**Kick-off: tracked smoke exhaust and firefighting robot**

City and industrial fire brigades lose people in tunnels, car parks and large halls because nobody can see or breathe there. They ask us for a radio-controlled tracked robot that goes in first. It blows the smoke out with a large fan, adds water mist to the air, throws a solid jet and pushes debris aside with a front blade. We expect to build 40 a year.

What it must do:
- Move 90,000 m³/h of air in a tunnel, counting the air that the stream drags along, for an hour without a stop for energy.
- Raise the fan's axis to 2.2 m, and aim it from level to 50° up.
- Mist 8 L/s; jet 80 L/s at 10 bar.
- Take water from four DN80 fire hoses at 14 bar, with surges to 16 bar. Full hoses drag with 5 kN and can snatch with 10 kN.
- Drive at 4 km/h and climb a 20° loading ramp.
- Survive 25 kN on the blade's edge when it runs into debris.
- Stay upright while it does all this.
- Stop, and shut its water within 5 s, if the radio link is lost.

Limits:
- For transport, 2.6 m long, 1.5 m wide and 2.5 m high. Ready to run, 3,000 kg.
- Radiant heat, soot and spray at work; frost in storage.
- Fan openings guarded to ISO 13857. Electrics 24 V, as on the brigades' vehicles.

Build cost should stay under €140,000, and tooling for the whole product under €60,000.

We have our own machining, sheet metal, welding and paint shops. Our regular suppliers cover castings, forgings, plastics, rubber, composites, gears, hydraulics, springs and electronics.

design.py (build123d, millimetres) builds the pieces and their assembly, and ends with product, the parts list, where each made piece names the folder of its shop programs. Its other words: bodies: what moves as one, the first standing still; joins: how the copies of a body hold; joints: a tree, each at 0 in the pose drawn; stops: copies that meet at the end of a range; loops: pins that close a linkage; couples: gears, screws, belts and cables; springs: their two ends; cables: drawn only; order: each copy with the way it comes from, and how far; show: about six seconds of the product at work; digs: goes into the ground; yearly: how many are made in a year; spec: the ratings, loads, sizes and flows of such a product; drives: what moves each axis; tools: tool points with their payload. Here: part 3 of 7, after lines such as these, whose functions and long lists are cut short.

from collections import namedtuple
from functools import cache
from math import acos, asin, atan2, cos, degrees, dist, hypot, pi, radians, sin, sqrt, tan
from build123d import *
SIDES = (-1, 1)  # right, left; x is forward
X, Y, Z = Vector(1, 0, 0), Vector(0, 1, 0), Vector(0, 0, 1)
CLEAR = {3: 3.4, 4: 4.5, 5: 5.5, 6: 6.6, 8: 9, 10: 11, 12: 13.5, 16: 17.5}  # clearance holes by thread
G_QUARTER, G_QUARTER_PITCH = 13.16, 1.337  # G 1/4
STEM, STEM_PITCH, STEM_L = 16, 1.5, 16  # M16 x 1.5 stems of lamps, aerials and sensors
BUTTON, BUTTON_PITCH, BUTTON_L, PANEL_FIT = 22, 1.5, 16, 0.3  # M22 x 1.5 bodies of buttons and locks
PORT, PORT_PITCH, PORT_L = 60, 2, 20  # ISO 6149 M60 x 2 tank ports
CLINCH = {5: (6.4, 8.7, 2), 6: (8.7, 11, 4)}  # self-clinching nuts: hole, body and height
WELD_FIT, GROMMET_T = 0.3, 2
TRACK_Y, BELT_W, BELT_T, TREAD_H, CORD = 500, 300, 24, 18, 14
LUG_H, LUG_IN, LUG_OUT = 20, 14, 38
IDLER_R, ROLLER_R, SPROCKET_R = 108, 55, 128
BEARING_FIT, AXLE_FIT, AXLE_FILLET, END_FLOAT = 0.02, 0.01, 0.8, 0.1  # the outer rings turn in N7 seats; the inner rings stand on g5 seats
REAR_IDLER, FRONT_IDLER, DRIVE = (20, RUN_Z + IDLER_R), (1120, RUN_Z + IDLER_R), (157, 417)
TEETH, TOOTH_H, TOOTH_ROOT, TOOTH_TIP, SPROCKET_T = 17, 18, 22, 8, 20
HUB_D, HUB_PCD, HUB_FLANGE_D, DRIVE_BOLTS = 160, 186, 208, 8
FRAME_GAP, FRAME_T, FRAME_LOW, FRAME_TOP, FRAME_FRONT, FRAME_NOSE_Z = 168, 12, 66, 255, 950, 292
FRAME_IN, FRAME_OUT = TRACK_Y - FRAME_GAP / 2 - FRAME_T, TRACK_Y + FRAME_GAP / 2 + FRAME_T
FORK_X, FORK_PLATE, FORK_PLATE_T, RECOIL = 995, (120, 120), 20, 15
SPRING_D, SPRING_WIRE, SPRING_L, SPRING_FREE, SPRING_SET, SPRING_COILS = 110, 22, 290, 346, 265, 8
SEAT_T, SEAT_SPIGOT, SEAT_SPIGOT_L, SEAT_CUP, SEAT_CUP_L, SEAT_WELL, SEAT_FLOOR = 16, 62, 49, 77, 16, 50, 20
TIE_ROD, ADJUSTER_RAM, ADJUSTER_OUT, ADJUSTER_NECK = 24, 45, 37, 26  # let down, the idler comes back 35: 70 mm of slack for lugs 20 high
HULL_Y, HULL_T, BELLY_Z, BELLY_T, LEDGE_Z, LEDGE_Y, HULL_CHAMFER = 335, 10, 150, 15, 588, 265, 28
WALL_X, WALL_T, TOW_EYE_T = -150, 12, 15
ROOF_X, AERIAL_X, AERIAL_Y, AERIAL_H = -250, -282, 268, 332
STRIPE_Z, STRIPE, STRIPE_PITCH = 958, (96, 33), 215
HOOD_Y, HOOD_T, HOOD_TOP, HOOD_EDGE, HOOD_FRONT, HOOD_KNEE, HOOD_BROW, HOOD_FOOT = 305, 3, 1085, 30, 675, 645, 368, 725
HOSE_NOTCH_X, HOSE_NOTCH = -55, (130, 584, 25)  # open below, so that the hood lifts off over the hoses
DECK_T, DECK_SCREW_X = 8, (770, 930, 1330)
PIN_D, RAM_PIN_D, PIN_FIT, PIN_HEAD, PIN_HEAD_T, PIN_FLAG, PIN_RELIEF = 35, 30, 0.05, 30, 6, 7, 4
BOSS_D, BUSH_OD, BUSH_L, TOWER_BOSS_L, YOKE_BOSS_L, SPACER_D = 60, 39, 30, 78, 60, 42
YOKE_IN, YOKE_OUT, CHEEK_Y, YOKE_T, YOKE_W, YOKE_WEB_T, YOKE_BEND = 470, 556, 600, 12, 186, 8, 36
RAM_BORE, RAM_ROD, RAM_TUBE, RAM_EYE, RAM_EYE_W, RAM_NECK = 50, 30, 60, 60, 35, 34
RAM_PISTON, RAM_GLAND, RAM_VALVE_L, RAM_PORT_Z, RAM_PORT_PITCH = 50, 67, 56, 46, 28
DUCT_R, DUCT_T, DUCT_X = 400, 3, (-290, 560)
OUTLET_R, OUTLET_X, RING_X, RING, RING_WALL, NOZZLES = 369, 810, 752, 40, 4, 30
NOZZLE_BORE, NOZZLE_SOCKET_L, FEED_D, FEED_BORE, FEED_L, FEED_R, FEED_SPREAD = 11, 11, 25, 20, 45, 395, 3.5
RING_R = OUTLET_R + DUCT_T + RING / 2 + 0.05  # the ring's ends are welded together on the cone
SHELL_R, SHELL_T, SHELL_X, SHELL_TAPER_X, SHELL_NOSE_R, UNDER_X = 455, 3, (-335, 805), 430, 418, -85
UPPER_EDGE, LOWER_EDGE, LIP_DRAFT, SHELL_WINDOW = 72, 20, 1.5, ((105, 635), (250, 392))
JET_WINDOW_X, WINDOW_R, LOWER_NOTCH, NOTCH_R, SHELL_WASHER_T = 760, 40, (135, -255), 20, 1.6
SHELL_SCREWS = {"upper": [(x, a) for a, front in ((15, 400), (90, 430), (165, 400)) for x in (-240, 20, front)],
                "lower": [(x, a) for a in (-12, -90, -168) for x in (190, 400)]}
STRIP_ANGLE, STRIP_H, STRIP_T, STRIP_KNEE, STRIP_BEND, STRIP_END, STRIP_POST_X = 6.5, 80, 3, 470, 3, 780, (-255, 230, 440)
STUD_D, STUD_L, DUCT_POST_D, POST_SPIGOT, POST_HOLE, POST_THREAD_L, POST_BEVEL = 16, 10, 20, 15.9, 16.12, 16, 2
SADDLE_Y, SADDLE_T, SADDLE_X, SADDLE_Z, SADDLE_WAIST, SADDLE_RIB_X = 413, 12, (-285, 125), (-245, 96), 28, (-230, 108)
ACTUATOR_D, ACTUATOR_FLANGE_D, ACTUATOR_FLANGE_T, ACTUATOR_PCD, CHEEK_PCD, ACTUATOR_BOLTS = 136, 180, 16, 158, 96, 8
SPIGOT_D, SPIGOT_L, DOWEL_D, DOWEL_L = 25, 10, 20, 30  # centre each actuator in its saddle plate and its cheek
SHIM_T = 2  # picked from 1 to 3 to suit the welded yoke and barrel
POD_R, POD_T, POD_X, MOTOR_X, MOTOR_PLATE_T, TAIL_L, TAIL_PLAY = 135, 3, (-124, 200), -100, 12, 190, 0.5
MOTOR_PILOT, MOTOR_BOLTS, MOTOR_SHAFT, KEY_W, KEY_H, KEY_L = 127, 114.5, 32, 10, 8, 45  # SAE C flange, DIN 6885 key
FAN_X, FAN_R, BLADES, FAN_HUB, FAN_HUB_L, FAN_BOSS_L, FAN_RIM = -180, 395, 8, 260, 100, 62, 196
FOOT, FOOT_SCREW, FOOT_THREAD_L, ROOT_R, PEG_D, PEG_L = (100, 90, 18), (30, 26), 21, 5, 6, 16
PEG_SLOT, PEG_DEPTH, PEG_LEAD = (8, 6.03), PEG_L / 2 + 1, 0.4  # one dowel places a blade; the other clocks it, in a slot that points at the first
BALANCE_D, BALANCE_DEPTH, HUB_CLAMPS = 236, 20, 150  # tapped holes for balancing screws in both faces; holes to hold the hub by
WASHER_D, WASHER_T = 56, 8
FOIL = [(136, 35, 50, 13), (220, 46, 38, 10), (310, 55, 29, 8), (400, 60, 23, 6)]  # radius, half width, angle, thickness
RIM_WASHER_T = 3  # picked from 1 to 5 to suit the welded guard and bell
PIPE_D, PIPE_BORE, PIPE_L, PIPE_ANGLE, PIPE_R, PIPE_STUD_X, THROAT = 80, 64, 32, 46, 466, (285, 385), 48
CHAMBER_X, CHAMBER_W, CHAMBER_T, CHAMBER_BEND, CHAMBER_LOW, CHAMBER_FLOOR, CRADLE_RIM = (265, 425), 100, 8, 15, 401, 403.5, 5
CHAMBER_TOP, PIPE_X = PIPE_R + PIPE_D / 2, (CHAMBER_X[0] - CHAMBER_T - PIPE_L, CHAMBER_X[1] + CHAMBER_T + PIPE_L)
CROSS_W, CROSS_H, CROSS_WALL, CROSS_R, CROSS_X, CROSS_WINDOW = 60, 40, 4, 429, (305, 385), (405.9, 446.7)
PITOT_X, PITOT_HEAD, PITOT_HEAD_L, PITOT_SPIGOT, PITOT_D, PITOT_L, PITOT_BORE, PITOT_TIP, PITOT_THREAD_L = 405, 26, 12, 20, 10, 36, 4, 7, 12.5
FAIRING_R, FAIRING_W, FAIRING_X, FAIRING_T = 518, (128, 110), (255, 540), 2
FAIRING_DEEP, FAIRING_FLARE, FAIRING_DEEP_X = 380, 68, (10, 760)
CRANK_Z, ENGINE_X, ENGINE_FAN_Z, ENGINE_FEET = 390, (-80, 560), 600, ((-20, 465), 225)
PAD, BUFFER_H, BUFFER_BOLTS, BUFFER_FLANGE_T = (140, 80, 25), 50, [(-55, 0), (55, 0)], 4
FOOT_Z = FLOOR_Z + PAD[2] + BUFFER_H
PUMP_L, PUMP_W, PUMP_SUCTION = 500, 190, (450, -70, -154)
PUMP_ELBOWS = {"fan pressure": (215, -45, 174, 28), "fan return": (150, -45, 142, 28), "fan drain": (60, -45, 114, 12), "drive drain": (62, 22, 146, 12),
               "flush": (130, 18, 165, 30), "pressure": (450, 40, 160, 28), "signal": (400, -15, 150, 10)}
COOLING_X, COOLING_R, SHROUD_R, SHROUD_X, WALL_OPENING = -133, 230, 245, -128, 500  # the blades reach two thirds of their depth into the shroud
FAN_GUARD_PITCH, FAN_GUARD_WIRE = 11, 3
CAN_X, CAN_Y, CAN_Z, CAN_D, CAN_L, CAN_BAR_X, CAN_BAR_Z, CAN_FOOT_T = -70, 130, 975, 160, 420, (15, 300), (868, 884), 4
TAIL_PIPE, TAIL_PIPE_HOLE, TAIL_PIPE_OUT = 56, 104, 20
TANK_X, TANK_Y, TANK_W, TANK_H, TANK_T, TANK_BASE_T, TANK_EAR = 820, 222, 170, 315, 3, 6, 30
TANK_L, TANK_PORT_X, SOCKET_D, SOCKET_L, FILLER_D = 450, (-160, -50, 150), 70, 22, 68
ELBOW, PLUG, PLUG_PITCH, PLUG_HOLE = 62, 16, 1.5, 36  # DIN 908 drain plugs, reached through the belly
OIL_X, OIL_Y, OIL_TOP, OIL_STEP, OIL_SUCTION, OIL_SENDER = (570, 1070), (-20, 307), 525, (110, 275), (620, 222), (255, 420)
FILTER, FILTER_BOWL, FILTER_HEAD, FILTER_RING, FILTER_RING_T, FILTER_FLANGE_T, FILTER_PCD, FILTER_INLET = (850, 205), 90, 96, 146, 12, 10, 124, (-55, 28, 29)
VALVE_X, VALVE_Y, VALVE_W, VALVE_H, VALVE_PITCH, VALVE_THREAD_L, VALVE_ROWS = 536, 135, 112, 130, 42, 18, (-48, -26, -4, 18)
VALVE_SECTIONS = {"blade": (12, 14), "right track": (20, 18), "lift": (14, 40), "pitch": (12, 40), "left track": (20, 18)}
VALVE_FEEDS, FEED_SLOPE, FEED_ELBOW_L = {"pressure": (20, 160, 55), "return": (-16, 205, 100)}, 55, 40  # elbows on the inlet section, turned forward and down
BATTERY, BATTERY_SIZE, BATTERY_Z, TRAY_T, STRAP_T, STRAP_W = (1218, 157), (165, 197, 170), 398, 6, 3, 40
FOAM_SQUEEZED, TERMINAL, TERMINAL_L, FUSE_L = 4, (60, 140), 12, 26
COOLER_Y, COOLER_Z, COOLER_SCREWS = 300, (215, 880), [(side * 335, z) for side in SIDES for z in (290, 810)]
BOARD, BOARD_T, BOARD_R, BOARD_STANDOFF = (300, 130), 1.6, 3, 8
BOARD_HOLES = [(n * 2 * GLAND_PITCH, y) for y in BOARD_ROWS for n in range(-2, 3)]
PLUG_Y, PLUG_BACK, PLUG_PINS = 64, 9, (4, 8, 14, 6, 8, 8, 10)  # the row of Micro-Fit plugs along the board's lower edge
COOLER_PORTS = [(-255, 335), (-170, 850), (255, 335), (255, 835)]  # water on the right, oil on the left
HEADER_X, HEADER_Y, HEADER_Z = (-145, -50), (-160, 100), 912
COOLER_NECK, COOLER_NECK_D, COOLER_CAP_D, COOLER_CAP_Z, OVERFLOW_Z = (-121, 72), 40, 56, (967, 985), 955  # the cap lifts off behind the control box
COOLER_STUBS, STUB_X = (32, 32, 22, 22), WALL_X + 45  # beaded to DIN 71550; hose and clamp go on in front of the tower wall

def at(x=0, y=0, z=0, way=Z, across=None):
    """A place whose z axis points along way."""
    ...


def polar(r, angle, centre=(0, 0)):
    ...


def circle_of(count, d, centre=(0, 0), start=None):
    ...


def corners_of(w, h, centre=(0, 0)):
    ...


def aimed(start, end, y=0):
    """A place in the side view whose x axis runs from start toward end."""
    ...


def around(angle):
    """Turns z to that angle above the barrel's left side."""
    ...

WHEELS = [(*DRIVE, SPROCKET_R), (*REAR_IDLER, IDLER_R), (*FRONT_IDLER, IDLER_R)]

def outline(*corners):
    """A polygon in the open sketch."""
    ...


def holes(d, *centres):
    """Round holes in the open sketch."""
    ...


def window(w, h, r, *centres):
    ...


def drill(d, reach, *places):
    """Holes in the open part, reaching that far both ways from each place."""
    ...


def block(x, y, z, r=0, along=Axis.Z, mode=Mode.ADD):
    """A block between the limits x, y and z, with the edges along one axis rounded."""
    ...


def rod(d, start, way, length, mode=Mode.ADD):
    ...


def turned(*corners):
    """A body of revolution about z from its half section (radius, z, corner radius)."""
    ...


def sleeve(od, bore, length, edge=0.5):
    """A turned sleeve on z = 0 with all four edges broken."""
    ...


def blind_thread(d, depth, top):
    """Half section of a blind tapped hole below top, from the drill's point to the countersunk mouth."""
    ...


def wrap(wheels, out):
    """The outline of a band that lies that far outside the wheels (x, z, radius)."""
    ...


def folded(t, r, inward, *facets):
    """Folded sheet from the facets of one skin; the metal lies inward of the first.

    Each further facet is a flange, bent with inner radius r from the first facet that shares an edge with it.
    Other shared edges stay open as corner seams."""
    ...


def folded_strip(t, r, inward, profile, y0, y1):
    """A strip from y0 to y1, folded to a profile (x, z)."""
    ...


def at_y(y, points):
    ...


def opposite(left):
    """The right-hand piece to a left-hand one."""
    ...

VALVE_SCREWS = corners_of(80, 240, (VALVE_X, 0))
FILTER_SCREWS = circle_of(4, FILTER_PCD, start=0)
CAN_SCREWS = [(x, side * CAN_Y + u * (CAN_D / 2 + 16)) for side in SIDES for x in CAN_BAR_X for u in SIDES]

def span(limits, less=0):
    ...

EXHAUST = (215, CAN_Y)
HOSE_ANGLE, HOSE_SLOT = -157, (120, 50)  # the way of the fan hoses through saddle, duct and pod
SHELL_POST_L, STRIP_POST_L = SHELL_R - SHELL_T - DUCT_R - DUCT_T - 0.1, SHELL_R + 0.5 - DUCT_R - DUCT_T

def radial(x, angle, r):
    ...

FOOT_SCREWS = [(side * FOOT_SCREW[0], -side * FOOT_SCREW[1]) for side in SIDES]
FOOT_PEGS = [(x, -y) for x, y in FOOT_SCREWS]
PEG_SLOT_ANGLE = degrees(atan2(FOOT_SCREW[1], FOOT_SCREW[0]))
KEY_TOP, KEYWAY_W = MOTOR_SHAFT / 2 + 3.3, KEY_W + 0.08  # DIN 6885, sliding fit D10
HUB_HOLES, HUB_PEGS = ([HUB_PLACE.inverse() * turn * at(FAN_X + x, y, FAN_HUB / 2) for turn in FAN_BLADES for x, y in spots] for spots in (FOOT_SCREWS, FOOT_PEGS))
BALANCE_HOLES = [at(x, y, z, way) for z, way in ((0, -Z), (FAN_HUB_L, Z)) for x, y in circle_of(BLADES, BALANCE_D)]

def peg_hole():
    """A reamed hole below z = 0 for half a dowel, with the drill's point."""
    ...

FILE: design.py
def make_fan_hub():
    with BuildPart() as hub:
        with BuildSketch():
            RegularPolygon(FAN_HUB / 2, BLADES, major_radius=False, rotation=180 / BLADES)
            holes(MOTOR_SHAFT, (0, 0))
            holes(CLEAR[6], *circle_of(4, HUB_CLAMPS))
            Rectangle(KEY_TOP, KEYWAY_W, align=(Align.MIN, Align.CENTER), mode=Mode.SUBTRACT)
        extrude(amount=FAN_HUB_L)
        rod(FAN_RIM, (0, 0, FAN_BOSS_L), Z, FAN_HUB_L, Mode.SUBTRACT)
        with Locations(*HUB_HOLES):
            add(turned(*blind_thread(10, FOOT_THREAD_L, 0), (0, 0)), mode=Mode.SUBTRACT)
        with Locations(*BALANCE_HOLES):
            add(turned(*blind_thread(10, BALANCE_DEPTH, 0), (0, 0)), mode=Mode.SUBTRACT)
        with Locations(*HUB_PEGS):
            add(peg_hole(), mode=Mode.SUBTRACT)
    return hub.part


def foil_section(r, half, angle, thick):
    """The blade at radius r: a cambered section with blunt edges that lie along the fan's axis."""
    rise, bulge = half * tan(radians(angle)), thick / cos(radians(angle))
    nose, tail = [(-rise + e, -half, r) for e in (-1.5, 1.5)], [(rise + e, half, r) for e in (-1.5, 1.5)]
    return Wire([Edge.make_three_point_arc(nose[0], (-0.85 * bulge, 0, r), tail[0]), Edge.make_line(tail[0], tail[1]),
                 Edge.make_three_point_arc(tail[1], (0.15 * bulge + 1, 0, r), nose[1]), Edge.make_line(nose[1], nose[0])])


def fan_blade_casting(stock=0):
    with BuildPart() as blade:
        add(Solid.make_loft([foil_section(*row) for row in FOIL]))
        rod(2 * FAN_R, (-FOOT[0], 0, 0), X, 2 * FOOT[0], Mode.INTERSECT)
        block((-FOOT[0] / 2, FOOT[0] / 2), (-FOOT[1] / 2, FOOT[1] / 2), (FAN_HUB / 2 - stock, FAN_HUB / 2 + FOOT[2]))
        fillet(blade.faces().filter_by(Plane.XY).sort_by(Axis.Z)[1].inner_wires()[0].edges(), ROOT_R)
    return blade.part


def make_fan_blade():
    with BuildPart() as blade:
        add(fan_blade_casting())
        drill(CLEAR[10], FOOT[2] + 1, *[at(x, y, FAN_HUB / 2) for x, y in FOOT_SCREWS])
        with Locations(at(*FOOT_PEGS[0], FAN_HUB / 2, -Z)):
            add(peg_hole(), mode=Mode.SUBTRACT)
        with BuildSketch(Plane.XY.offset(FAN_HUB / 2)):
            with Locations(FOOT_PEGS[1]):
                SlotOverall(*PEG_SLOT, rotation=PEG_SLOT_ANGLE)
        extrude(amount=PEG_DEPTH, mode=Mode.SUBTRACT)
        chamfer(blade.edges(Select.LAST).group_by(Axis.Z)[0], PEG_LEAD)
    return blade.part


def make_hub_washer():
    return sleeve(WASHER_D, CLEAR[12], WASHER_T)


SADDLE_WINDOW, SADDLE_WINDOW_Z = (HOSE_SLOT[0], HOSE_SLOT[1] + 14, 20), SADDLE_Y * -tan(radians(HOSE_ANGLE)) - 4


def make_saddle_plate():
    with BuildPart() as plate:
        with BuildSketch(Plane.XZ):
            outline((SADDLE_X[0], SADDLE_Z[0], 20), (SADDLE_X[1], SADDLE_Z[0], 20), (SADDLE_X[1], SADDLE_Z[1], 20),
                    (-75, SADDLE_Z[1], 20), (-150, SADDLE_WAIST, 20), (SADDLE_X[0], SADDLE_WAIST, 20))
            holes(10, *circle_of(ACTUATOR_BOLTS, ACTUATOR_PCD))
            holes(SPIGOT_D, (0, 0))
            window(*SADDLE_WINDOW, (0, SADDLE_WINDOW_Z))
        extrude(amount=SADDLE_T / 2, both=True)
    return plate.part


def make_saddle_rib():
    with BuildPart() as rib:
        with BuildSketch(Plane.YZ):
            outline((300, SADDLE_Z[0] + 10), (SADDLE_Y, SADDLE_Z[0] + 10), (SADDLE_Y, SADDLE_WAIST - 5), (300, SADDLE_WAIST - 5))
            holes(2 * (DUCT_R + DUCT_T), (0, 0))
        extrude(amount=YOKE_WEB_T / 2, both=True)
    return rib.part


def make_pipe_cradle():
    """Closes one end of a chamber, and stands on the duct."""
    half, top, r = CHAMBER_W / 2 + CRADLE_RIM, CHAMBER_TOP + CRADLE_RIM, CHAMBER_BEND + CHAMBER_T + CRADLE_RIM
    with BuildPart() as cradle:
        with BuildSketch(Plane.YZ):
            outline((-half, 380), (half, 380), (half, top, r), (-half, top, r))
            holes(2 * (DUCT_R + DUCT_T), (0, 0))
            holes(PIPE_BORE, (0, PIPE_R))
        extrude(amount=CHAMBER_T)
    return cradle.part


PITOT_PORTS = [at(PITOT_X, side * CHAMBER_W / 2, PIPE_R, Y * side, -X) for side in SIDES]  # x points upstream
CROSS_END = degrees(asin((CHAMBER_W / 2 - CHAMBER_T) / (CROSS_R - CROSS_H / 2)))  # from a chamber's middle
CROSS_ARC = 180 - 2 * (PIPE_ANGLE + CROSS_END)


def chamber(inboard):
    """A channel along x, open toward the duct; the cross tubes end in the windows of its inboard wall."""
    (rear, front), half = CHAMBER_X, CHAMBER_W / 2
    wall = [(rear, CHAMBER_TOP), (front, CHAMBER_TOP), (front, CHAMBER_LOW), (rear, CHAMBER_LOW)]
    with BuildPart() as channel:
        folded(CHAMBER_T, CHAMBER_BEND, -Z, at_y(-half, wall[:2]) + at_y(half, wall[1::-1]), at_y(-half, wall), at_y(half, wall))
        with BuildSketch(Plane.XZ):
            with Locations(*[(x, sum(CROSS_WINDOW) / 2) for x in CROSS_X]):
                RectangleRounded(CROSS_W + WELD_FIT, span(CROSS_WINDOW), 2 * CROSS_WALL)
        extrude(amount=-inboard * half, mode=Mode.SUBTRACT)
    return channel.part


def make_mist_chamber():
    return chamber(1)


def make_jet_chamber():
    with BuildPart() as channel:
        add(chamber(-1))
        drill(PITOT_SPIGOT, CHAMBER_T + 1, *PITOT_PORTS)
    return channel.part


def make_chamber_floor():
    with BuildPart() as floor:
        with BuildSketch():
            Rectangle(span(CHAMBER_X), CHAMBER_W - 2 * CHAMBER_T)
        extrude(amount=CHAMBER_T)
    return floor.part


def make_cross_tube():
    with BuildPart() as tube:
        with BuildSketch(Plane.XZ):
            with Locations((CROSS_R, 0)):
                RectangleRounded(CROSS_H, CROSS_W, 2 * CROSS_WALL)
                RectangleRounded(CROSS_H - 2 * CROSS_WALL, CROSS_W - 2 * CROSS_WALL, CROSS_WALL, mode=Mode.SUBTRACT)
        revolve(axis=Axis.Z, revolution_arc=CROSS_ARC)
    return tube.part


PITOT_SEAT, PITOT_CORE, PITOT_DRILLED = (PITOT_SPIGOT - 0.1) / 2, 11.8, PITOT_THREAD_L + 2.5
PITOT = [(PITOT_D / 2 - 1, -PITOT_L), (PITOT_D / 2, 1 - PITOT_L), (PITOT_D / 2, -CHAMBER_T - 5), (PITOT_SEAT, -CHAMBER_T), (PITOT_SEAT, 0), (PITOT_HEAD / 2, 0)]
PITOT_MOUTH = at(PITOT_D / 2, 0, PITOT_TIP - PITOT_L, X)


def drilled(d, bottom, top):
    """The room that a twist drill leaves on the z axis."""
    return turned((0, bottom - d / 2 * tan(radians(31))), (d / 2, bottom), (d / 2, top), (0, top))


def make_pitot_tube():
    """Its mouth faces the stream, so the sensor reads total pressure. The head has the flat face of a G 1/4 port to ISO 1179-1."""
    with BuildPart() as tube:
        add(turned((0, -PITOT_L), *PITOT, (PITOT_HEAD / 2, PITOT_HEAD_L - 0.5), (PITOT_HEAD / 2 - 0.5, PITOT_HEAD_L), (0, PITOT_HEAD_L)))
        add(drilled(PITOT_CORE, PITOT_HEAD_L - PITOT_DRILLED, PITOT_HEAD_L), mode=Mode.SUBTRACT)
        add(drilled(PITOT_BORE, PITOT_TIP - PITOT_L - 3, 0), mode=Mode.SUBTRACT)
        drill(G_QUARTER, PITOT_THREAD_L, at(0, 0, PITOT_HEAD_L))
        drill(PITOT_BORE - 1, PITOT_D / 2, PITOT_MOUTH)
    return tube.part


def duct_post(length):
    """Located in the duct by its spigot; the bevel seats on the hole's edge and takes the weld."""
    r = DUCT_POST_D / 2
    return turned((0, -DUCT_T), (POST_SPIGOT / 2, -DUCT_T), (POST_SPIGOT / 2, 0), (r, POST_BEVEL), (r, length - 1), (r - 1, length), *blind_thread(6, POST_THREAD_L, length)[::-1])


def make_shell_post():
    return duct_post(SHELL_POST_L)


def make_strip_post():
    return duct_post(STRIP_POST_L)


NOZZLE_SPOTS = circle_of(NOZZLES, 2 * RING_R)
FEED_ANGLES = [180 - PIPE_ANGLE + side * FEED_SPREAD for side in SIDES]
RING_FEEDS = [polar(FEED_R, angle) for angle in FEED_ANGLES]
RING_PLACE = at(RING_X + RING / 2, way=X)


def make_mist_ring():
    with BuildPart() as ring:
        with BuildSketch(Plane.XZ):
            with Locations((RING_R, 0)):
                RectangleRounded(RING, RING, 2 * RING_WALL)
                RectangleRounded(RING - 2 * RING_WALL, RING - 2 * RING_WALL, RING_WALL, mode=Mode.SUBTRACT)
        revolve(axis=Axis.Z)
        drill(NOZZLE_BORE, RING_WALL + 1, *[at(x, y, RING / 2) for x, y in NOZZLE_SPOTS])
        drill(FEED_BORE, RING_WALL + 1, *[at(x, y, -RING / 2) for x, y in RING_FEEDS])
    return ring.part


def shell_radius(x):
    """The shell is round to the start of its taper, and then follows an arc to the nose."""
    run, drop = SHELL_X[1] - SHELL_TAPER_X, SHELL_R - SHELL_NOSE_R
    arc = (run * run + drop * drop) / (2 * drop)
    return SHELL_R - arc + sqrt(arc * arc - max(x - SHELL_TAPER_X, 0) ** 2)


def shell_plan(sunk, rear, front):
    """Half of the barrel's outline, that far inside its skin."""
    spot = lambda x: (x, shell_radius(x) - sunk)
    with BuildSketch(mode=Mode.PRIVATE) as half:
        with BuildLine():
            Polyline(spot(SHELL_TAPER_X), spot(rear), (rear, 0), (front, 0), spot(front))
            ThreePointArc(spot(front), spot((front + SHELL_TAPER_X) / 2), spot(SHELL_TAPER_X))
        make_face()
    return half.face()


def shell_form(sunk, rear, front, lip=0):
    """Half of the barrel's outer form above z = 0, with drafted lips below."""
    with BuildPart() as form:
        revolve(shell_plan(sunk, rear, front), axis=Axis.X, revolution_arc=180)
        if lip:
            brim = shell_plan(sunk - lip * tan(radians(LIP_DRAFT)), rear, front).moved(Location((0, 0, -lip)))
            side = Solid.make_loft([shell_plan(sunk, rear, front).outer_wire(), brim.outer_wire()], True)
            add([side, side.mirror(Plane.XZ)])
    return form.part


def shell_windows():
    """Middle and size of the openings for the two water pipes, seen from above."""
    (rear, front), across = SHELL_WINDOW
    return [(((rear + end) / 2, side * sum(across) / 2), end - rear, span(across)) for side, end in zip(SIDES, (front, JET_WINDOW_X))]


def make_upper_shell():
    with BuildPart() as shell:
        add(shell_form(0, *SHELL_X))
        add(shell_form(SHELL_T, SHELL_X[0] - 1, SHELL_X[1] + 1), mode=Mode.SUBTRACT)
        split(bisect_by=Plane.XY.offset(UPPER_EDGE))
        with BuildSketch():
            for centre, length, width in shell_windows():
                with Locations(centre):
                    RectangleRounded(length, width, WINDOW_R)
        extrude(amount=SHELL_R, mode=Mode.SUBTRACT)
        drill(CLEAR[6], SHELL_T + 1, *[radial(x, angle, SHELL_R) for x, angle in SHELL_SCREWS["upper"]])
    return shell.part


def make_lower_shell():  # drawn upside down
    with BuildPart() as shell:
        add(shell_form(0, UNDER_X, SHELL_X[1], LOWER_EDGE))
        add(shell_form(SHELL_T, UNDER_X - 1, SHELL_X[1] + 1, LOWER_EDGE + 1), mode=Mode.SUBTRACT)
        block((UNDER_X - 50, LOWER_NOTCH[0]), (-SHELL_R - 1, SHELL_R + 1), (-LOWER_EDGE - 50, -LOWER_NOTCH[1]), NOTCH_R, Axis.Y, Mode.SUBTRACT)
        drill(CLEAR[6], SHELL_T + 1, *[radial(x, angle + 180, SHELL_R) for x, angle in SHELL_SCREWS["lower"]])
    return shell.part


STRIP_R = SHELL_R + 0.5
STRIP_TIP = Location((STRIP_KNEE, 0, STRIP_R), (0, STRIP_BEND, 0))
BARREL_LAMP_X = (165, 320)  # along the strip's bent tip
BARREL_LAMP_SCREWS, LAMP_GLAND = (195, 265), 12


@cache
def make_left_strip():
    """Covers the seam of the shells; z points away from the barrel and +y is its lower edge."""
    tip = polar(STRIP_END - STRIP_KNEE, -STRIP_BEND, (STRIP_KNEE, STRIP_R))
    with BuildPart() as strip:
        folded_strip(STRIP_T, 4, Z, [(SHELL_X[0], STRIP_R), (STRIP_KNEE, STRIP_R), tip], -STRIP_H / 2, STRIP_H / 2)
        with BuildSketch(Plane.XY.offset(STRIP_R)):
            outline((-175, STRIP_H), (-175, STRIP_H / 2), (-85, -22, 30), (85, -22, 30), (150, STRIP_H / 2), (150, STRIP_H))  # clears the actuator
        extrude(amount=STRIP_T, mode=Mode.SUBTRACT)
        drill(CLEAR[6], STRIP_T + 1, *[at(x, 0, STRIP_R) for x in STRIP_POST_X])
        drill(CLINCH[5][0], STRIP_T + 1, *[STRIP_TIP * at(x) for x in BARREL_LAMP_SCREWS])
        drill(LAMP_GLAND + 1, STRIP_T + 1, STRIP_TIP * at(sum(BARREL_LAMP_SCREWS) / 2))
    return strip.part


def make_right_strip():
    return opposite(make_left_strip())


def on_shell(top, deep):
    """Where the line from top toward deep comes within a wall's thickness of the shell."""
    top, deep = Vector(top), Vector(deep)
    for _ in range(30):
        half = (top + deep) / 2
        top, deep = (half, deep) if hypot(half.Y, half.Z) > shell_radius(half.X) + FAIRING_T + 1.4 else (top, half)
    return top


def fairing(jet):
    """A faceted pod over one water pipe; z points away from the barrel."""
    half = lambda x: FAIRING_W[0] + span(FAIRING_W) * (x - FAIRING_X[0]) / span(FAIRING_X)
    ring = lambda xs, flare, z: [Vector(x, side * (half(x) + flare), z) for side in SIDES for x in xs[::-side]]
    top, deep = ring(FAIRING_X, 0, FAIRING_R), ring(FAIRING_DEEP_X, FAIRING_FLARE, FAIRING_DEEP)
    skirts = []
    for a, b in ((0, 1), (1, 2), (2, 3), (3, 0)):
        steps = (0, 0.15, 0.3, 1) if a == 0 else (0, 0.7, 0.85, 1) if a == 2 else [n / 8 for n in range(9)]
        skirts.append([top[a], top[b], *[on_shell(top[b] + (top[a] - top[b]) * s, deep[b] + (deep[a] - deep[b]) * s) for s in steps]])
    with BuildPart() as pod:
        folded(FAIRING_T, 3, -Z, top, *skirts)
        for x, deep_x, cut in zip(FAIRING_X, FAIRING_DEEP_X, (True, jet)):
            if cut:
                with Locations(aimed((x, FAIRING_R), (deep_x, FAIRING_DEEP))):
                    block((12, 350), (-54, 54), (-6, 6), 40, mode=Mode.SUBTRACT)  # for the elbow, or the jet nozzle
        drill(CLEAR[6], FAIRING_T + 1, *[at(x, 0, FAIRING_R) for x in PIPE_STUD_X])
    return pod.part


def make_mist_fairing():
    return fairing(False)


def make_jet_fairing():
    return fairing(True)


def make_controller_board():
    with BuildPart() as board:
        with BuildSketch():
            RectangleRounded(*BOARD, BOARD_R)
            holes(3.2, *BOARD_HOLES)
            for x, pins in zip(GLAND_X[1:], PLUG_PINS):
                holes(3, *[(x + side * (0.75 * pins - 3.66) * (pins > 6), PLUG_Y - PLUG_BACK + 4.32) for side in SIDES])  # the plugs' pegs
        extrude(amount=BOARD_T)
    return board.part


# ---------------------------------------------------------------- bought units, modelled to their outsides

@cache
def make_hex_screw(d, length):
    """ISO 4017"""
    flats, high = {8: (13, 5.3), 10: (16, 6.4), 12: (18, 7.5), 16: (24, 10), 20: (30, 12.5)}[d]
    with BuildPart() as screw:
        with BuildSketch():
            RegularPolygon(flats / 2, 6, major_radius=False)
        extrude(amount=high)
        rod(d, (0, 0, 0), -Z, length)
    return screw.part


@cache
def make_socket_screw(d, length, button=False):
    """ISO 4762, or ISO 7380 with a button head"""
    head, high = (1.75 * d, 0.55 * d) if button else ({3: 5.5, 4: 7, 5: 8.5, 8: 13, 10: 16, 12: 18}[d], d)
    with BuildPart() as screw:
        rod(head, (0, 0, 0), Z, high)
        fillet(screw.edges().sort_by(Axis.Z)[-1], 0.45 * d if button else 0.1 * d)
        with BuildSketch(Plane.XY.offset(high)):
            RegularPolygon((0.31 if button else 0.41) * d, 6, major_radius=False)
        extrude(amount=-0.6 * high, mode=Mode.SUBTRACT)
        rod(d, (0, 0, 0), -Z, length)
    return screw.part


def make_button_screw(d, length):
    return make_socket_screw(d, length, True)


def make_set_screw(d, length):
    """ISO 4026"""
    with BuildPart() as screw:
        rod(d, (0, 0, 0), -Z, length)
        with BuildSketch():
            RegularPolygon(d / 4, 6, major_radius=False)
        extrude(amount=-d / 2, mode=Mode.SUBTRACT)
    return screw.part


def make_nut(d, flats, high):
    with BuildPart() as nut:
        with BuildSketch():
            RegularPolygon(flats / 2, 6, major_radius=False)
            holes(d, (0, 0))
        extrude(amount=high)
    return nut.part


def make_dowel(d, length, pull=0):
    """ISO 2338, or ISO 8735 with a tapped hole to pull it by"""
    end = [(pull / 2, length), (pull / 2, length / 2), (0, length / 2)] if pull else [(0, length)]
    return turned((0, 0), (0.4 * d, 0), (d / 2, 0.1 * d), (d / 2, length - 0.1 * d), (0.4 * d, length), *end)


def make_clinch_nut(d):
    hole, body, high = CLINCH[d]
    return turned((d / 2, -0.9), (hole / 2, -0.9), (hole / 2, 0), (body / 2, 0), (body / 2, high), (d / 2, high))


def make_shell_washer():
    """ISO 7093, for M6"""
    return sleeve(18, 6.4, SHELL_WASHER_T, 0.1)


def make_rim_washer():
    """DIN 7349, for M6"""
    return sleeve(17, 6.4, RIM_WASHER_T, 0.2)


def make_axle_washer(hub):
    """DIN 6340"""
    return sleeve(hub.washer_d, hub.screw + 1, hub.washer_t, 0.3)


def raceway(hub, gap):
    land, balls = hub.seal_d / 2 - 0.5, hub.bore / 2 - 1
    return [(r + gap, z) for r, z in ((land, hub.w), (land, hub.w - 3 + gap), (balls, hub.w - 3 + gap), (balls, 3 - gap), (land, 3 - gap), (land, 0))]


def make_bearing_inner_ring(hub):
    return turned((hub.d / 2, 0, 1), (hub.d / 2, hub.w, 1), *raceway(hub, 0))


def make_bearing_outer_ring(hub):
    return turned((hub.od / 2, 0, 1), (hub.od / 2, hub.w, 1), *raceway(hub, 0.05))


def make_wheel_seal(hub):
    """The air side lies on z = 0."""
    r, out, w = hub.seal_d / 2, (hub.od - BEARING_FIT) / 2, hub.seal_w
    return turned((r + 1.5, 0), (out, 0), (out, w), (out - 2, w), (out - 2, 2), (r + 3, 2), (r + 3, w - 0.5), (r + 1.5, w - 0.5), (r, w - 2), (r + 1.5, 2))


ADJUSTER_NOSE = SPRING_L - SEAT_SPIGOT_L - RECOIL  # the spring seat meets it at full recoil
TIE_ROD_END, ADJUSTER_DEEP = SPRING_L + 4, 110


def make_adjuster():
    """Grease cylinder; the spring bears on its flange at z = 0, and is caged on its tie rod."""
    rear, r = -SEAT_T - ADJUSTER_NECK, SEAT_SPIGOT / 2
    with BuildPart() as adjuster:
        add(turned((ADJUSTER_RAM / 2 + 0.05, rear), (r, rear), (r, -SEAT_T), (SPRING_D / 2, -SEAT_T), (SPRING_D / 2, 0), (r, 0), (r, 90), (22, 100), (22, ADJUSTER_NOSE),
                   (TIE_ROD / 2, ADJUSTER_NOSE), (TIE_ROD / 2, TIE_ROD_END), (0, TIE_ROD_END), (0, rear + ADJUSTER_DEEP), (ADJUSTER_RAM / 2 + 0.05, rear + ADJUSTER_DEEP)))
        with BuildSketch(Plane.YZ.offset(r - 3)):
            with Locations((0, rear + ADJUSTER_NECK / 2)):
                RegularPolygon(9.5, 6, major_radius=False)
        extrude(amount=36)  # fill and release valve
        rod(6.5, (r, 0, rear + ADJUSTER_NECK / 2), X, 45)
    return adjuster.part


def make_adjuster_ram():
    return turned((6, 0), (ADJUSTER_RAM / 2, 0), (ADJUSTER_RAM / 2, ADJUSTER_DEEP), (0, ADJUSTER_DEEP), (0, 24), (6, 24))


def make_pivot_bush():
    return sleeve(BUSH_OD, PIN_D, BUSH_L, 0.4)


def make_grommet(t, w, h=0, r=0):
    """Lines a round or oblong hole in a plate of thickness t, whose middle is z = 0."""
    with BuildPart() as grommet:
        for more, reach, mode in ((3, t / 2 + GROMMET_T, Mode.ADD), (4, t / 2, Mode.SUBTRACT), (0, t / 2, Mode.ADD), (-GROMMET_T, t + GROMMET_T, Mode.SUBTRACT)):
            with BuildSketch():
                RectangleRounded(w + 2 * more, h + 2 * more, r + more) if h else Circle(w / 2 + more)
            extrude(amount=reach, both=True, mode=mode)
    return grommet.part


def make_hood_edging():
    with BuildPart() as edging:
        add(make_grommet(HOOD_T, *HOSE_NOTCH))
        split(bisect_by=Plane.XZ.offset(-GROMMET_T), keep=Keep.BOTTOM)
    return edging.part


def make_hood_handle():
    with BuildPart() as handle:
        with BuildLine(Plane.YZ) as bow:
            FilletPolyline((-60, 0), (-60, 35), (60, 35), (60, 0), radius=15)
        with BuildSketch():
            with Locations((0, -60)):
                Circle(5)
        sweep(path=bow.line)
    return handle.part


def make_track_belt():
    """Rubber over steel cores: tread bars outside, two rows of guide lugs inside, and a pocket for a tooth between the cores."""
    line = wrap(WHEELS, CORD)
    count = round(line.length / 52.5)
    top = line.param_at_point((DRIVE[0], DRIVE[1] + SPROCKET_R + CORD, 0))
    spot = lambda n: Plane(line @ ((top + n / count) % 1), line % ((top + n / count) % 1), Z).location  # y points inward
    def prisms(profile, numbers, z0, z1):
        shape = Solid.extrude(Face(Wire.make_polygon([(x, y, z0) for x, y in profile])), (0, 0, z1 - z0))
        return [shape.moved(spot(n)) for n in numbers]
    back, half = CORD - BELT_T, BELT_W / 2
    bar = [(-22, back + 4), (-17, back - TREAD_H), (17, back - TREAD_H), (22, back + 4)]
    lug = [(-13, CORD - 3), (13, CORD - 3), (6, CORD + LUG_H), (-6, CORD + LUG_H)]
    pocket = [(-13, CORD + 3), (-8, CORD - TOOTH_H - 2), (8, CORD - TOOTH_H - 2), (13, CORD + 3)]
    cores = [n + 0.5 for n in range(count)]
    with BuildPart() as belt:
        extrude(Face(wrap(WHEELS, BELT_T), [wrap(WHEELS, 0)]), amount=half, dir=Z, both=True)
        add([*prisms(bar, cores[::2], -half, half - 60), *prisms(bar, cores[1::2], 60 - half, half),
             *prisms(lug, cores, LUG_IN, LUG_OUT), *prisms(lug, cores, -LUG_OUT, -LUG_IN)], clean=False)
        add(prisms(pocket, range(count), 2 - LUG_IN, LUG_IN - 2), clean=False, mode=Mode.SUBTRACT)
    return belt.part


HUB_FACE = FRAME_GAP / 2 - SPROCKET_T / 2
MOTOR_BACK = FRAME_IN + FRAME_T - HULL_Y - 10


def make_travel_motor():
    with BuildPart() as motor:
        add(turned((0, -MOTOR_BACK), (66, -MOTOR_BACK, 6), (66, -14), (HUB_D / 2, -14), (HUB_D / 2, 0), (108, 0), (108, 16), (50, 16), (50, 165), (0, 165)))
        drill(12, 17, *[at(x, y) for x, y in circle_of(DRIVE_BOLTS, HUB_PCD)])
    return motor.part


def make_travel_hub():
    with BuildPart() as hub:
        add(turned((50.1, 16.2), (HUB_D / 2, 16.2), (HUB_D / 2, HUB_FACE - 18), (HUB_FLANGE_D / 2, HUB_FACE - 18), (HUB_FLANGE_D / 2, HUB_FACE), (HUB_D / 2, HUB_FACE),
                   (HUB_D / 2, HUB_FACE + 26), (77, HUB_FACE + 29), (77, 185, 8), (0, 185), (0, 165.2), (50.1, 165.2)))
        drill(12, 19, *[at(x, y, HUB_FACE) for x, y in circle_of(DRIVE_BOLTS, HUB_PCD)])
    return hub.part


def ram_eye(x, way):
    rod(RAM_EYE, (x, -RAM_EYE_W / 2, 0), Y, RAM_EYE_W)
    block((x, x + way * RAM_NECK), (-RAM_EYE_W / 2, RAM_EYE_W / 2), (-0.4 * RAM_EYE, 0.4 * RAM_EYE))
    drill(RAM_PIN_D + 0.1, RAM_EYE_W, at(x, way=Y))


def make_ram_barrel(closed, stroke, front, valve):
    """The stroke sensor lies in its base."""
    with BuildPart() as barrel:
        rod(RAM_TUBE, (RAM_NECK, 0, 0), X, front - RAM_NECK)
        chamfer(barrel.edges().filter_by(GeomType.CIRCLE), 2)
        block((valve - RAM_VALVE_L / 2, valve + RAM_VALVE_L / 2), (-RAM_EYE_W / 2, RAM_EYE_W / 2), (20, RAM_PORT_Z + 14), 4, Axis.Y)  # holding valve
        rod(10, (valve, 0, RAM_TUBE / 2 + 6), X, front - RAM_GLAND - valve)  # line to the rod end
        rod(20, (front - RAM_GLAND, 0, 0), Z, RAM_TUBE / 2 + 13)
        rod(RAM_BORE, (front - RAM_GLAND, 0, 0), -X, stroke + RAM_PISTON, Mode.SUBTRACT)
        rod(RAM_ROD + 0.1, (front, 0, 0), -X, RAM_GLAND + 1, Mode.SUBTRACT)
        ram_eye(0, 1)
    return barrel.part


def make_ram_rod(closed, stroke, front, valve):
    tail = front - RAM_GLAND - RAM_PISTON - stroke
    with BuildPart() as piston:
        rod(RAM_BORE - 0.1, (tail, 0, 0), X, RAM_PISTON)
        rod(RAM_ROD, (tail, 0, 0), X, closed - RAM_NECK - tail + 2)
        ram_eye(closed, -1)
    return piston.part


ACTUATOR_L, ACTUATOR_VALVE = CHEEK_Y - YOKE_T - SHIM_T - SADDLE_Y - SADDLE_T, ACTUATOR_D / 2 + 12


def make_actuator_housing():
    """Helical rotary actuator; z runs from the saddle plate to the cheek."""
    with BuildPart() as housing:
        add(turned((40.1, ACTUATOR_FLANGE_T + 0.2), (ACTUATOR_D / 2, ACTUATOR_FLANGE_T + 0.2), (ACTUATOR_D / 2, ACTUATOR_L), (0, ACTUATOR_L),
                   (0, ACTUATOR_L - 24.8), (40.1, ACTUATOR_L - 24.8)))
        block((-17, 17), (ACTUATOR_D / 2 - 10, ACTUATOR_VALVE), (60, 120), 4)  # holding valve
        drill(DOWEL_D, DOWEL_L - YOKE_T - SHIM_T + 2, at(0, 0, ACTUATOR_L))
        drill(10, 20, *[at(x, y, ACTUATOR_L) for x, y in circle_of(ACTUATOR_BOLTS, CHEEK_PCD)])
    return housing.part


def make_actuator_shaft():
    with BuildPart() as shaft:
        r = (SPIGOT_D - PIN_FIT) / 2
        add(turned((0, -SPIGOT_L), (r - 1, -SPIGOT_L), (r, 1 - SPIGOT_L), (r, 0), (ACTUATOR_FLANGE_D / 2, 0), (ACTUATOR_FLANGE_D / 2, ACTUATOR_FLANGE_T),
                   (40, ACTUATOR_FLANGE_T), (40, ACTUATOR_L - 25), (0, ACTUATOR_L - 25)))
        drill(CLEAR[10], ACTUATOR_FLANGE_T, *[at(x, y) for x, y in circle_of(ACTUATOR_BOLTS, ACTUATOR_PCD)])
        drill(17, 10, *[at(x, y, ACTUATOR_FLANGE_T) for x, y in circle_of(ACTUATOR_BOLTS, ACTUATOR_PCD)])
    return shaft.part


SHAFT_SHOULDER = MOTOR_X - FAN_X - FAN_HUB_L / 2
SHAFT_END = SHAFT_SHOULDER + FAN_BOSS_L - 2


def make_fan_motor():
    """Piston motor with an SAE C flange on z = 0; the shaft points up."""
    with BuildPart() as motor:
        block((-73, 73), (-73, 73), (-20, 0), 14)
        rod(MOTOR_PILOT, (0, 0, 0), Z, MOTOR_PLATE_T)
        add(turned((0, -20), (66, -20), (66, -150, 8), (52, -170), (52, -215, 6), (0, -215)))
        block((-74, 0), (-45, 45), (-140, -45), 8, Axis.X)  # port block with the anti-cavitation valve
        rod(45.2, (0, 0, MOTOR_PLATE_T), -Z, 110, Mode.SUBTRACT)
        drill(12, 10.5, *[at(x, y, -10) for x, y in corners_of(MOTOR_BOLTS, MOTOR_BOLTS)])
    return motor.part


def key_outline():
    with BuildSketch(Plane.YZ.offset(MOTOR_SHAFT / 2 - 5)) as key:
        with Locations((0, SHAFT_END - 5 - KEY_L / 2)):
            SlotOverall(KEY_L, KEY_W, rotation=90)
    return key.sketch


def make_fan_shaft():
    with BuildPart() as shaft:
        add(turned((0, -97), (22.5, -97), (22.5, SHAFT_SHOULDER), (MOTOR_SHAFT / 2, SHAFT_SHOULDER), (MOTOR_SHAFT / 2, SHAFT_END - 1),
                   (MOTOR_SHAFT / 2 - 1, SHAFT_END), (6, SHAFT_END), (6, SHAFT_END - 28), (0, SHAFT_END - 28)))
        extrude(key_outline(), amount=KEY_H, mode=Mode.SUBTRACT)
    return shaft.part


def make_fan_key():
    with BuildPart() as key:
        extrude(key_outline(), amount=KEY_H)
    return key.part


ENGINE_MOUNTS = [(x, side * ENGINE_FEET[1]) for side in SIDES for x in ENGINE_FEET[0]]
PUMP_SCREWS = corners_of(MOTOR_BOLTS, MOTOR_BOLTS, (0, CRANK_Z))
CAN_STUB, CAN_STUB_Z = ((215, -CAN_Y), (60, CAN_Y)), CAN_Z - CAN_D / 2 - 15
BELT_WHEELS = [(0, ENGINE_FAN_Z, 60), (-140, 650, 35), (0, CRANK_Z - 40, 75)]  # water pump, alternator and crankshaft

def cooling_fan_guard():
    """Wire rings from the shroud's edge to the belt cover; they leave gaps of 8."""
    r, face = SHROUD_R + 2, SHROUD_X + 11 + 2 * FAN_GUARD_PITCH
    for x, radius in [*[(face - n * FAN_GUARD_PITCH, r) for n in (1, 2)], *[(face, r - n * FAN_GUARD_PITCH) for n in range(17)]]:
        with Locations(at(x, 0, ENGINE_FAN_Z, X)):
            Torus(radius, FAN_GUARD_WIRE / 2)
    with Locations(*[Location((face, 0, ENGINE_FAN_Z)) * around(60 * n) for n in range(6)]):
        block((0, 4), (-2, 2), (50, r + 4))
        block((-2 * FAN_GUARD_PITCH - 2, 4), (-2, 2), (r, r + 4))


def make_engine():
    rear, front = ENGINE_X
    with BuildPart() as engine:
        block((rear + 70, 400), (-125, 125), (190, 300), 25, Axis.X)  # sump
        block((rear, 440), (-165, 165), (290, 520), 40, Axis.X)  # crankcase
        block((rear + 10, 430), (-120, 120), (510, 705), 20)
        block((rear + 5, 432), (-135, 135), (700, 800), 12)  # head
        block((rear + 20, 420), (-92, 92), (795, 868), 25, Axis.X)  # rocker cover
        rod(405, (440, 0, CRANK_Z), X, 95)  # SAE 4 flywheel housing
        rod(250, (530, 0, CRANK_Z), X, front - 530)
        extrude(Plane.YZ.offset(rear) * Face(wrap(BELT_WHEELS, 6)), amount=26, dir=-X)  # belt cover
        rod(120, (rear + 15, 0, ENGINE_FAN_Z), -X, 80)  # water pump and fan hub
        for n in range(7):
            with Locations(Location((COOLING_X, 0, ENGINE_FAN_Z)) * around(90 + 360 * n / 7) * Location((0, 0, 0), (0, 0, 20))):
                block((-2, 2), (-38, 38), (45, COOLING_R))
        cooling_fan_guard()
        rod(120, (rear - 10, -140, 650), X, 160)  # alternator
        rod(90, (270, -182, 450), X, 175)  # starter
        rod(90, (300, 170, 430), Z, 130)  # oil filter
        block((100, 390), (-190, -130), (705, 775), 20, Axis.X)  # inlet manifold
        block((-10, 390), (130, 180), (715, 770), 18, Axis.X)  # exhaust manifold and turbocharger, both lagged
        rod(125, (20, 150, 800), X, 150)
        for x, y in CAN_STUB:
            rod(TAIL_PIPE, (x, y, 760), Z, CAN_STUB_Z - 760)
        for x in CAN_BAR_X:
            block((x - 15, x + 15), (-CAN_Y - CAN_D / 2 - 28, CAN_Y + CAN_D / 2 + 28), CAN_BAR_Z)  # carry the air cleaner and the silencer
        drill(8, span(CAN_BAR_Z), *[at(x, y, CAN_BAR_Z[1]) for x, y in CAN_SCREWS])
        for x, y in ENGINE_MOUNTS:
            block((x - 38, x + 38), (y * 0.55, y * 1.13), (FOOT_Z, FOOT_Z + 16), 10)
            block((x - 38, x + 38), (y * 0.55, y * 0.8), (FOOT_Z + 10, FOOT_Z + 90))
        drill(CLEAR[12], 17, *[at(x, y, FOOT_Z) for x, y in ENGINE_MOUNTS])
        drill(12, 24, *[at(front, y, z, X) for y, z in PUMP_SCREWS])
        drill(MOTOR_PILOT + 0.1, 13, at(front, 0, CRANK_Z, X))
        drill(MOTOR_SHAFT, 58, at(front, 0, CRANK_Z, X))  # splined coupling on the flywheel
    return engine.part


def make_engine_mount():
    """A steel bell over the rubber; a rebound washer inside holds it captive."""
    with BuildPart() as mount:
        with BuildSketch():
            RectangleRounded(*PAD[:2], 30)
            holes(CLEAR[10], *BUFFER_BOLTS)
        extrude(amount=BUFFER_FLANGE_T)
        add(turned((0, 0), (35, 0), (35, 16), (40, 16), (40, BUFFER_H, 10), (0, BUFFER_H)))
        drill(12, 18, at(0, 0, BUFFER_H))
    return mount.part


def swivel(x, y, z, d, foot):
    """An elbow or tee for hoses of diameter d, which leave it at the height z."""
    rod(1.4 * d, (x, y, foot), Z, z + 0.7 * d - foot)


def make_pump():
    """Tandem piston pump along x, its SAE C flange on x = 0."""
    x, y, z = PUMP_SUCTION
    with BuildPart() as pump:
        rod(MOTOR_PILOT, (0, 0, 0), -X, 12)
        rod(MOTOR_SHAFT, (0, 0, 0), -X, 55)
        rod(130, (0, 0, 0), X, PUMP_L - 20)
        for flange in (0, 270):
            block((flange, flange + 20), (-73, 73), (-73, 73), 14, Axis.X)
        rod(140, (40, 0, 0), X, 210)  # fan pump
        block((45, 250), (-PUMP_W / 2, PUMP_W / 2), (-42, 42), 10, Axis.Y)  # servo, and port plate with the charge pump
        block((45, 250), (-42, 42), (-95, 100), 10)
        block((45, 250), (-68, 0), (72, 100), 10)
        rod(140, (305, 0, 0), X, PUMP_L - 305)  # load-sensing pump
        block((330, PUMP_L), (-88, 88), (-42, 42), 10, Axis.Y)
        block((330, PUMP_L), (-42, 42), (-88, 95), 10)
        block((380, PUMP_L), (0, 66), (72, 95), 10)
        block((x - ELBOW / 2, x + ELBOW / 2), (y - ELBOW / 2, 0), (-95, -72), 12)  # suction flange and elbow
        block((x - ELBOW / 2, x + ELBOW / 2), (y - ELBOW / 2, y + ELBOW / 2), (z - ELBOW / 2, -72), 12)
        for elbow in PUMP_ELBOWS.values():
            swivel(*elbow, 90)
        drill(CLEAR[12], 21, *[at(0, y, z - CRANK_Z, X) for y, z in PUMP_SCREWS])
    return pump.part


def valve_swivel(section, row):
    """The middle of a section's rear or front swivel, from the middle of the bank's base."""
    n = list(VALVE_SECTIONS).index(section)
    return Vector(VALVE_ROWS[n % 2 + 1 + row], (n - len(VALVE_SECTIONS) // 2) * VALVE_PITCH, VALVE_H + VALVE_SECTIONS[section][1])


FEED_WAY, VALVE_THREADS = X.rotate(Axis.Y, FEED_SLOPE), [at(x - VALVE_X, y, way=-Z) for x, y in VALVE_SCREWS]


def make_valve_bank():
    """Five proportional sections across y, between an end plate and the inlet section."""
    across = (-VALVE_W / 2, VALVE_W / 2)
    with BuildPart() as bank:
        for section, (d, high) in VALVE_SECTIONS.items():
            y = valve_swivel(section, 1).Y
            block(across, (y - VALVE_PITCH / 2, y + VALVE_PITCH / 2), (0, VALVE_H), 3)
            rod(34, (-85, y, 50), X, 170)  # solenoids
            for row in SIDES:
                swivel(*valve_swivel(section, row), d, VALVE_H - 5)
        for side in SIDES:
            block(across, (side * len(VALVE_SECTIONS) * VALVE_PITCH / 2, side * VALVE_Y), (0, VALVE_H), 3)
        for x, y, z in VALVE_FEEDS.values():
            rod(40, (x, VALVE_Y, z), Y, y + 20 - VALVE_Y)
            rod(36, (x, y, z), FEED_WAY, FEED_ELBOW_L)
        drill(10, VALVE_THREAD_L, *VALVE_THREADS)
    return bank.part


def can(stub_x):
    """A canister along x, on two feet, with a stub down to the engine. It rocks with the engine, so their joint is never bent."""
    foot = CAN_BAR_Z[1] - CAN_Z
    with BuildPart() as body:
        rod(CAN_D, (CAN_X, 0, 0), X, CAN_L)
        fillet(body.edges().filter_by(GeomType.CIRCLE), 20)
        for x in CAN_BAR_X:
            block((x - 15, x + 15), (-CAN_D / 2 - 28, CAN_D / 2 + 28), (foot, foot + CAN_FOOT_T))
            block((x - 2, x + 2), (-60, 60), (foot, -40))
        rod(TAIL_PIPE, (stub_x, 0, 0), -Z, CAN_Z - CAN_STUB_Z)
        drill(CLEAR[8], CAN_FOOT_T + 1, *[at(x, y - CAN_Y, foot) for x, y in CAN_SCREWS[4:]])
    return body.part


def make_air_cleaner():
    with BuildPart() as cleaner:
        add(can(CAN_STUB[0][0]))
        rod(CAN_D + 6, (CAN_X + CAN_L - 170, 0, 0), X, 16)  # clip band of the lid
    return cleaner.part


def make_silencer():
    """Lagged under a stainless skin; a weighted flap shuts the tail pipe when the engine stands."""
    x, top = EXHAUST[0], HOOD_TOP + TAIL_PIPE_OUT - CAN_Z
    with BuildPart() as silencer:
        add(can(CAN_STUB[1][0]))
        rod(TAIL_PIPE, (x, 0, 0), Z, top)
        rod(TAIL_PIPE + 8, (x, 0, top), Z, 2)
        block((x + TAIL_PIPE / 2 - 8, x + TAIL_PIPE / 2 + 16), (-4, 4), (top - 12, top + 6), 3, Axis.Y)
    return silencer.part


def make_cooler():
    """Water and oil cores side by side, two to one. A plenum covers both and meets the tower wall at x = 0; its ring reaches through the wall."""
    plenum, reach = (260, 856), SHROUD_X - WALL_X + WALL_T
    with BuildPart() as cooler:
        block((-135, -45), (-COOLER_Y, COOLER_Y), COOLER_Z, 8, Axis.Y)
        for core in ((14 - COOLER_Y, COOLER_Y / 3 - 6), (COOLER_Y / 3 + 6, COOLER_Y - 14)):
            block((-136, -131), core, (COOLER_Z[0] + 50, COOLER_Z[1] - 50), mode=Mode.SUBTRACT)
        block(HEADER_X, HEADER_Y, (COOLER_Z[1] - 16, HEADER_Z), 3, Axis.Y)
        rod(COOLER_NECK_D, (*COOLER_NECK, HEADER_Z), Z, COOLER_CAP_Z[0] - HEADER_Z)
        rod(COOLER_CAP_D, (*COOLER_NECK, COOLER_CAP_Z[0]), Z, span(COOLER_CAP_Z))
        block((-46, 0), (-COOLER_Y, COOLER_Y), plenum)
        block((-4, 0), (-355, 355), plenum)
        block((-45, -4), (2 - COOLER_Y, COOLER_Y - 2), (plenum[0] + 2, plenum[1] - 2), mode=Mode.SUBTRACT)
        rod(2 * SHROUD_R + 6, (0, 0, ENGINE_FAN_Z), X, reach)
        rod(2 * SHROUD_R, (-5, 0, ENGINE_FAN_Z), X, reach + 6, Mode.SUBTRACT)
        for (y, z), d in zip(COOLER_PORTS, COOLER_STUBS):
            r, tip = d / 2, STUB_X - WALL_X + WALL_T
            with Locations(at(0, y, z, X)):
                add(turned((0, -46), (r, -46), (r, tip - 9), (r + 1, tip - 7), (r + 1, tip - 5), (r, tip - 3), (r, tip), (r - 2, tip), (r - 2, 0), (0, 0)))
        drill(CLEAR[8], 5, *[at(0, y, z, X) for y, z in COOLER_SCREWS])
    return cooler.part


TERMINALS = [at(-BATTERY_SIZE[0] / 2 - TERMINAL_L, side * TERMINAL[0], TERMINAL[1], -X) for side in SIDES]


def make_battery():
    (length, width, high) = BATTERY_SIZE
    with BuildPart() as battery:
        Box(length, width, high, align=(Align.CENTER, Align.CENTER, Align.MIN))
        chamfer(battery.edges().group_by(Axis.Z)[-1], 4)
        for side in SIDES:
            rod(18, (-length / 2, side * TERMINAL[0], TERMINAL[1]), -X, TERMINAL_L)
        drill(8, TERMINAL_L, *TERMINALS)
    return battery.part


def make_battery_pad():
    """6 thick as sold, and squeezed by a third."""
    with BuildPart() as pad:
        block((-STRAP_W / 2, STRAP_W / 2), (-8, 8), (0, FOAM_SQUEEZED))
    return pad.part


def stemmed(d, length=10):
    """The threaded stem below z = 0 by which a fitting is held."""
    rod(d, (0, 0, 0), -Z, length)


def make_main_fuse():
    with BuildPart() as fuse:
        block((-11, 11), (-11, 11), (0, FUSE_L), 4)
        stemmed(8)
    return fuse.part


def make_tank_socket():
    return sleeve(SOCKET_D, PORT, SOCKET_L)


def tank_port(tube=0):
    """The hexagon, thread and dip tube of a tank fitting."""
    with BuildPart() as port:
        with BuildSketch():
            RegularPolygon(32.5, 6, major_radius=False)
        extrude(amount=8)
        stemmed(PORT, PORT_L)
        if tube:
            rod(tube, (0, 0, 0), -Z, TANK_H)
    return port.part


def make_tank_elbow(size, tube=0):
    with BuildPart() as elbow:
        add(tank_port(tube))
        block((-size / 2, size / 2), (-size / 2, size / 2), (8, size + 8), size / 6)
    return elbow.part


def make_tank_sender(tube=0):
    with BuildPart() as sender:
        add(tank_port(tube))
        rod(30, (0, 0, 8), Z, 14)
    return sender.part


def make_drain_plug():
    with BuildPart() as plug:
        rod(21, (0, 0, 0), Z, 3)
        stemmed(PLUG, 12)
        with BuildSketch(Plane.XY.offset(3)):
            RegularPolygon(4, 6, major_radius=False)
        extrude(amount=-7.5, mode=Mode.SUBTRACT)
    return plug.part


def make_return_filter():
    """Its flange lies on z = 0 and its bowl hangs in the tank; the cap lies level with the deck."""
    (x, y, z), top = FILTER_INLET, LEDGE_Z + DECK_T - OIL_TOP - FILTER_RING_T
    with BuildPart() as oil_filter:
        add(turned((0, -300), (21, -300), (21, -240), (FILTER_BOWL / 2, -240, 12), (FILTER_BOWL / 2, 0), (FILTER_RING / 2, 0), (FILTER_RING / 2, FILTER_FLANGE_T),
                   (FILTER_HEAD / 2, FILTER_FLANGE_T), (FILTER_HEAD / 2, top, 2), (0, top)))
        for side in SIDES:
            block((x, 0), (side * (y - 18), side * (y + 18)), (FILTER_FLANGE_T, z + 18))
        with BuildSketch(Plane.XY.offset(top)):
            RegularPolygon(8.5, 6, major_radius=False)
        extrude(amount=-9, mode=Mode.SUBTRACT)
        drill(CLEAR[8], FILTER_FLANGE_T + 1, *[at(u, v) for u, v in FILTER_SCREWS])
    return oil_filter.part


def make_filler_cap(tank_top):
    """A neck that reaches up to the deck; the cap has a sunk grip."""
    top, r = LEDGE_Z + DECK_T - tank_top - SOCKET_L, FILLER_D / 2
    with BuildPart() as cap:
        add(turned((0, 0), (r, 0), (r, 6), (26, 6), (26, top - 22), (r, top - 16), (r, top, 2), (0, top)))
        for side in SIDES:
            block((-17, 17), (side * 3, side * 19), (top - 12, top), 6, mode=Mode.SUBTRACT)
        stemmed(PORT, PORT_L)
    return cap.part


def make_marker_lamp():
    with BuildPart() as lamp:
        with BuildSketch():
            SlotOverall(66, 22)
        extrude(amount=13)
        fillet(lamp.edges().group_by(Axis.Z)[-1], 6)
        stemmed(STEM)
    return lamp.part


def make_headlamp():
    with BuildPart() as lamp:
        add(turned((0, 0), (32, 0), (42, 22), (42, 34), (37, 34), (37, 31), (0, 36)))
        stemmed(STEM, 14)
    return lamp.part


def make_stop_button():
    with BuildPart() as button:
        add(turned((0, -45), (9.5, -45), (9.5, -BUTTON_L), (BUTTON / 2, -BUTTON_L), (BUTTON / 2, 0), (15, 0), (15, 8), (10, 8), (10, 13), (20, 13), (20, 25, 8), (0, 28)))
    return button.part


def make_isolator():
    with BuildPart() as switch:
        add(turned((0, -45), (9.5, -45), (9.5, -BUTTON_L), (BUTTON / 2, -BUTTON_L), (BUTTON / 2, 0), (27, 0), (27, 12, 5), (0, 14)))
        block((-24, 24), (-6, 6), (10, 30), 5, Axis.Y)
    return switch.part


def make_panel_socket():
    with BuildPart() as socket:
        add(turned((0, 0), (12, 0), (12, 4), (9, 4), (9, 11, 2), (0, 11)))
        stemmed(STEM, 14)
    return socket.part


def make_aerial():
    with BuildPart() as aerial:
        add(turned((0, 0), (13, 0), (13, 22), (8, 34), (7, AERIAL_H, 4), (0, AERIAL_H)))
        stemmed(STEM, STEM_L)
    return aerial.part


def roof_head(length, width, high):
    """A small box on a stalk."""
    with BuildPart() as head:
        rod(24, (0, 0, 0), Z, 20)
        block((-length / 2, length / 2), (-width / 2, width / 2), (18, high), 8)
        rod(0.55 * (high - 18), (-length / 2, 0, high / 2 + 9), -X, 4)
        stemmed(STEM, STEM_L)
    return head.part


def make_rear_camera():
    return roof_head(52, 48, 60)


def make_gas_sensor():
    return roof_head(46, 46, 50)


def make_microphone():
    return roof_head(36, 36, 44)


def make_beacon():
    with BuildPart() as beacon:
        add(turned((0, 0), (33, 0), (33, 8), (31, 8), (30, 47, 5), (0, 47)))
        stemmed(STEM, STEM_L)
    return beacon.part


def make_front_camera():
    with BuildPart() as camera:
        add(turned((0, 0), (38, 0), (38, 8), (34, 8), (34, 140, 32), (0, 140)))
        rod(30, (0, 0, 95), X, 37)
        stemmed(STEM, STEM_L)
    return camera.part


def make_side_camera():
    with BuildPart() as camera:
        add(turned((0, 0), (27, 0), (27, 5), (21, 5), (21, 34, 18), (0, 34)))
        stemmed(STEM)
    return camera.part


def make_barrel_lamp():
    with BuildPart() as lamp:
        block(BARREL_LAMP_X, (-33, 33), (0, 34), 12, Axis.Y)
        rod(22, (BARREL_LAMP_X[1] - 2, 0, 17), X, 4)
        rod(LAMP_GLAND, (sum(BARREL_LAMP_SCREWS) / 2, 0, 0), -Z, 8)
        drill(CLEAR[5], 35, *[at(x) for x in BARREL_LAMP_SCREWS])
        drill(9.5, 24, *[at(x, 0, 34) for x in BARREL_LAMP_SCREWS])
    return lamp.part


def make_reflector(length):
    with BuildPart() as film:
        block((-length / 2, length / 2), (-STRIPE[1] / 2, STRIPE[1] / 2), (0, 1))
    return film.part
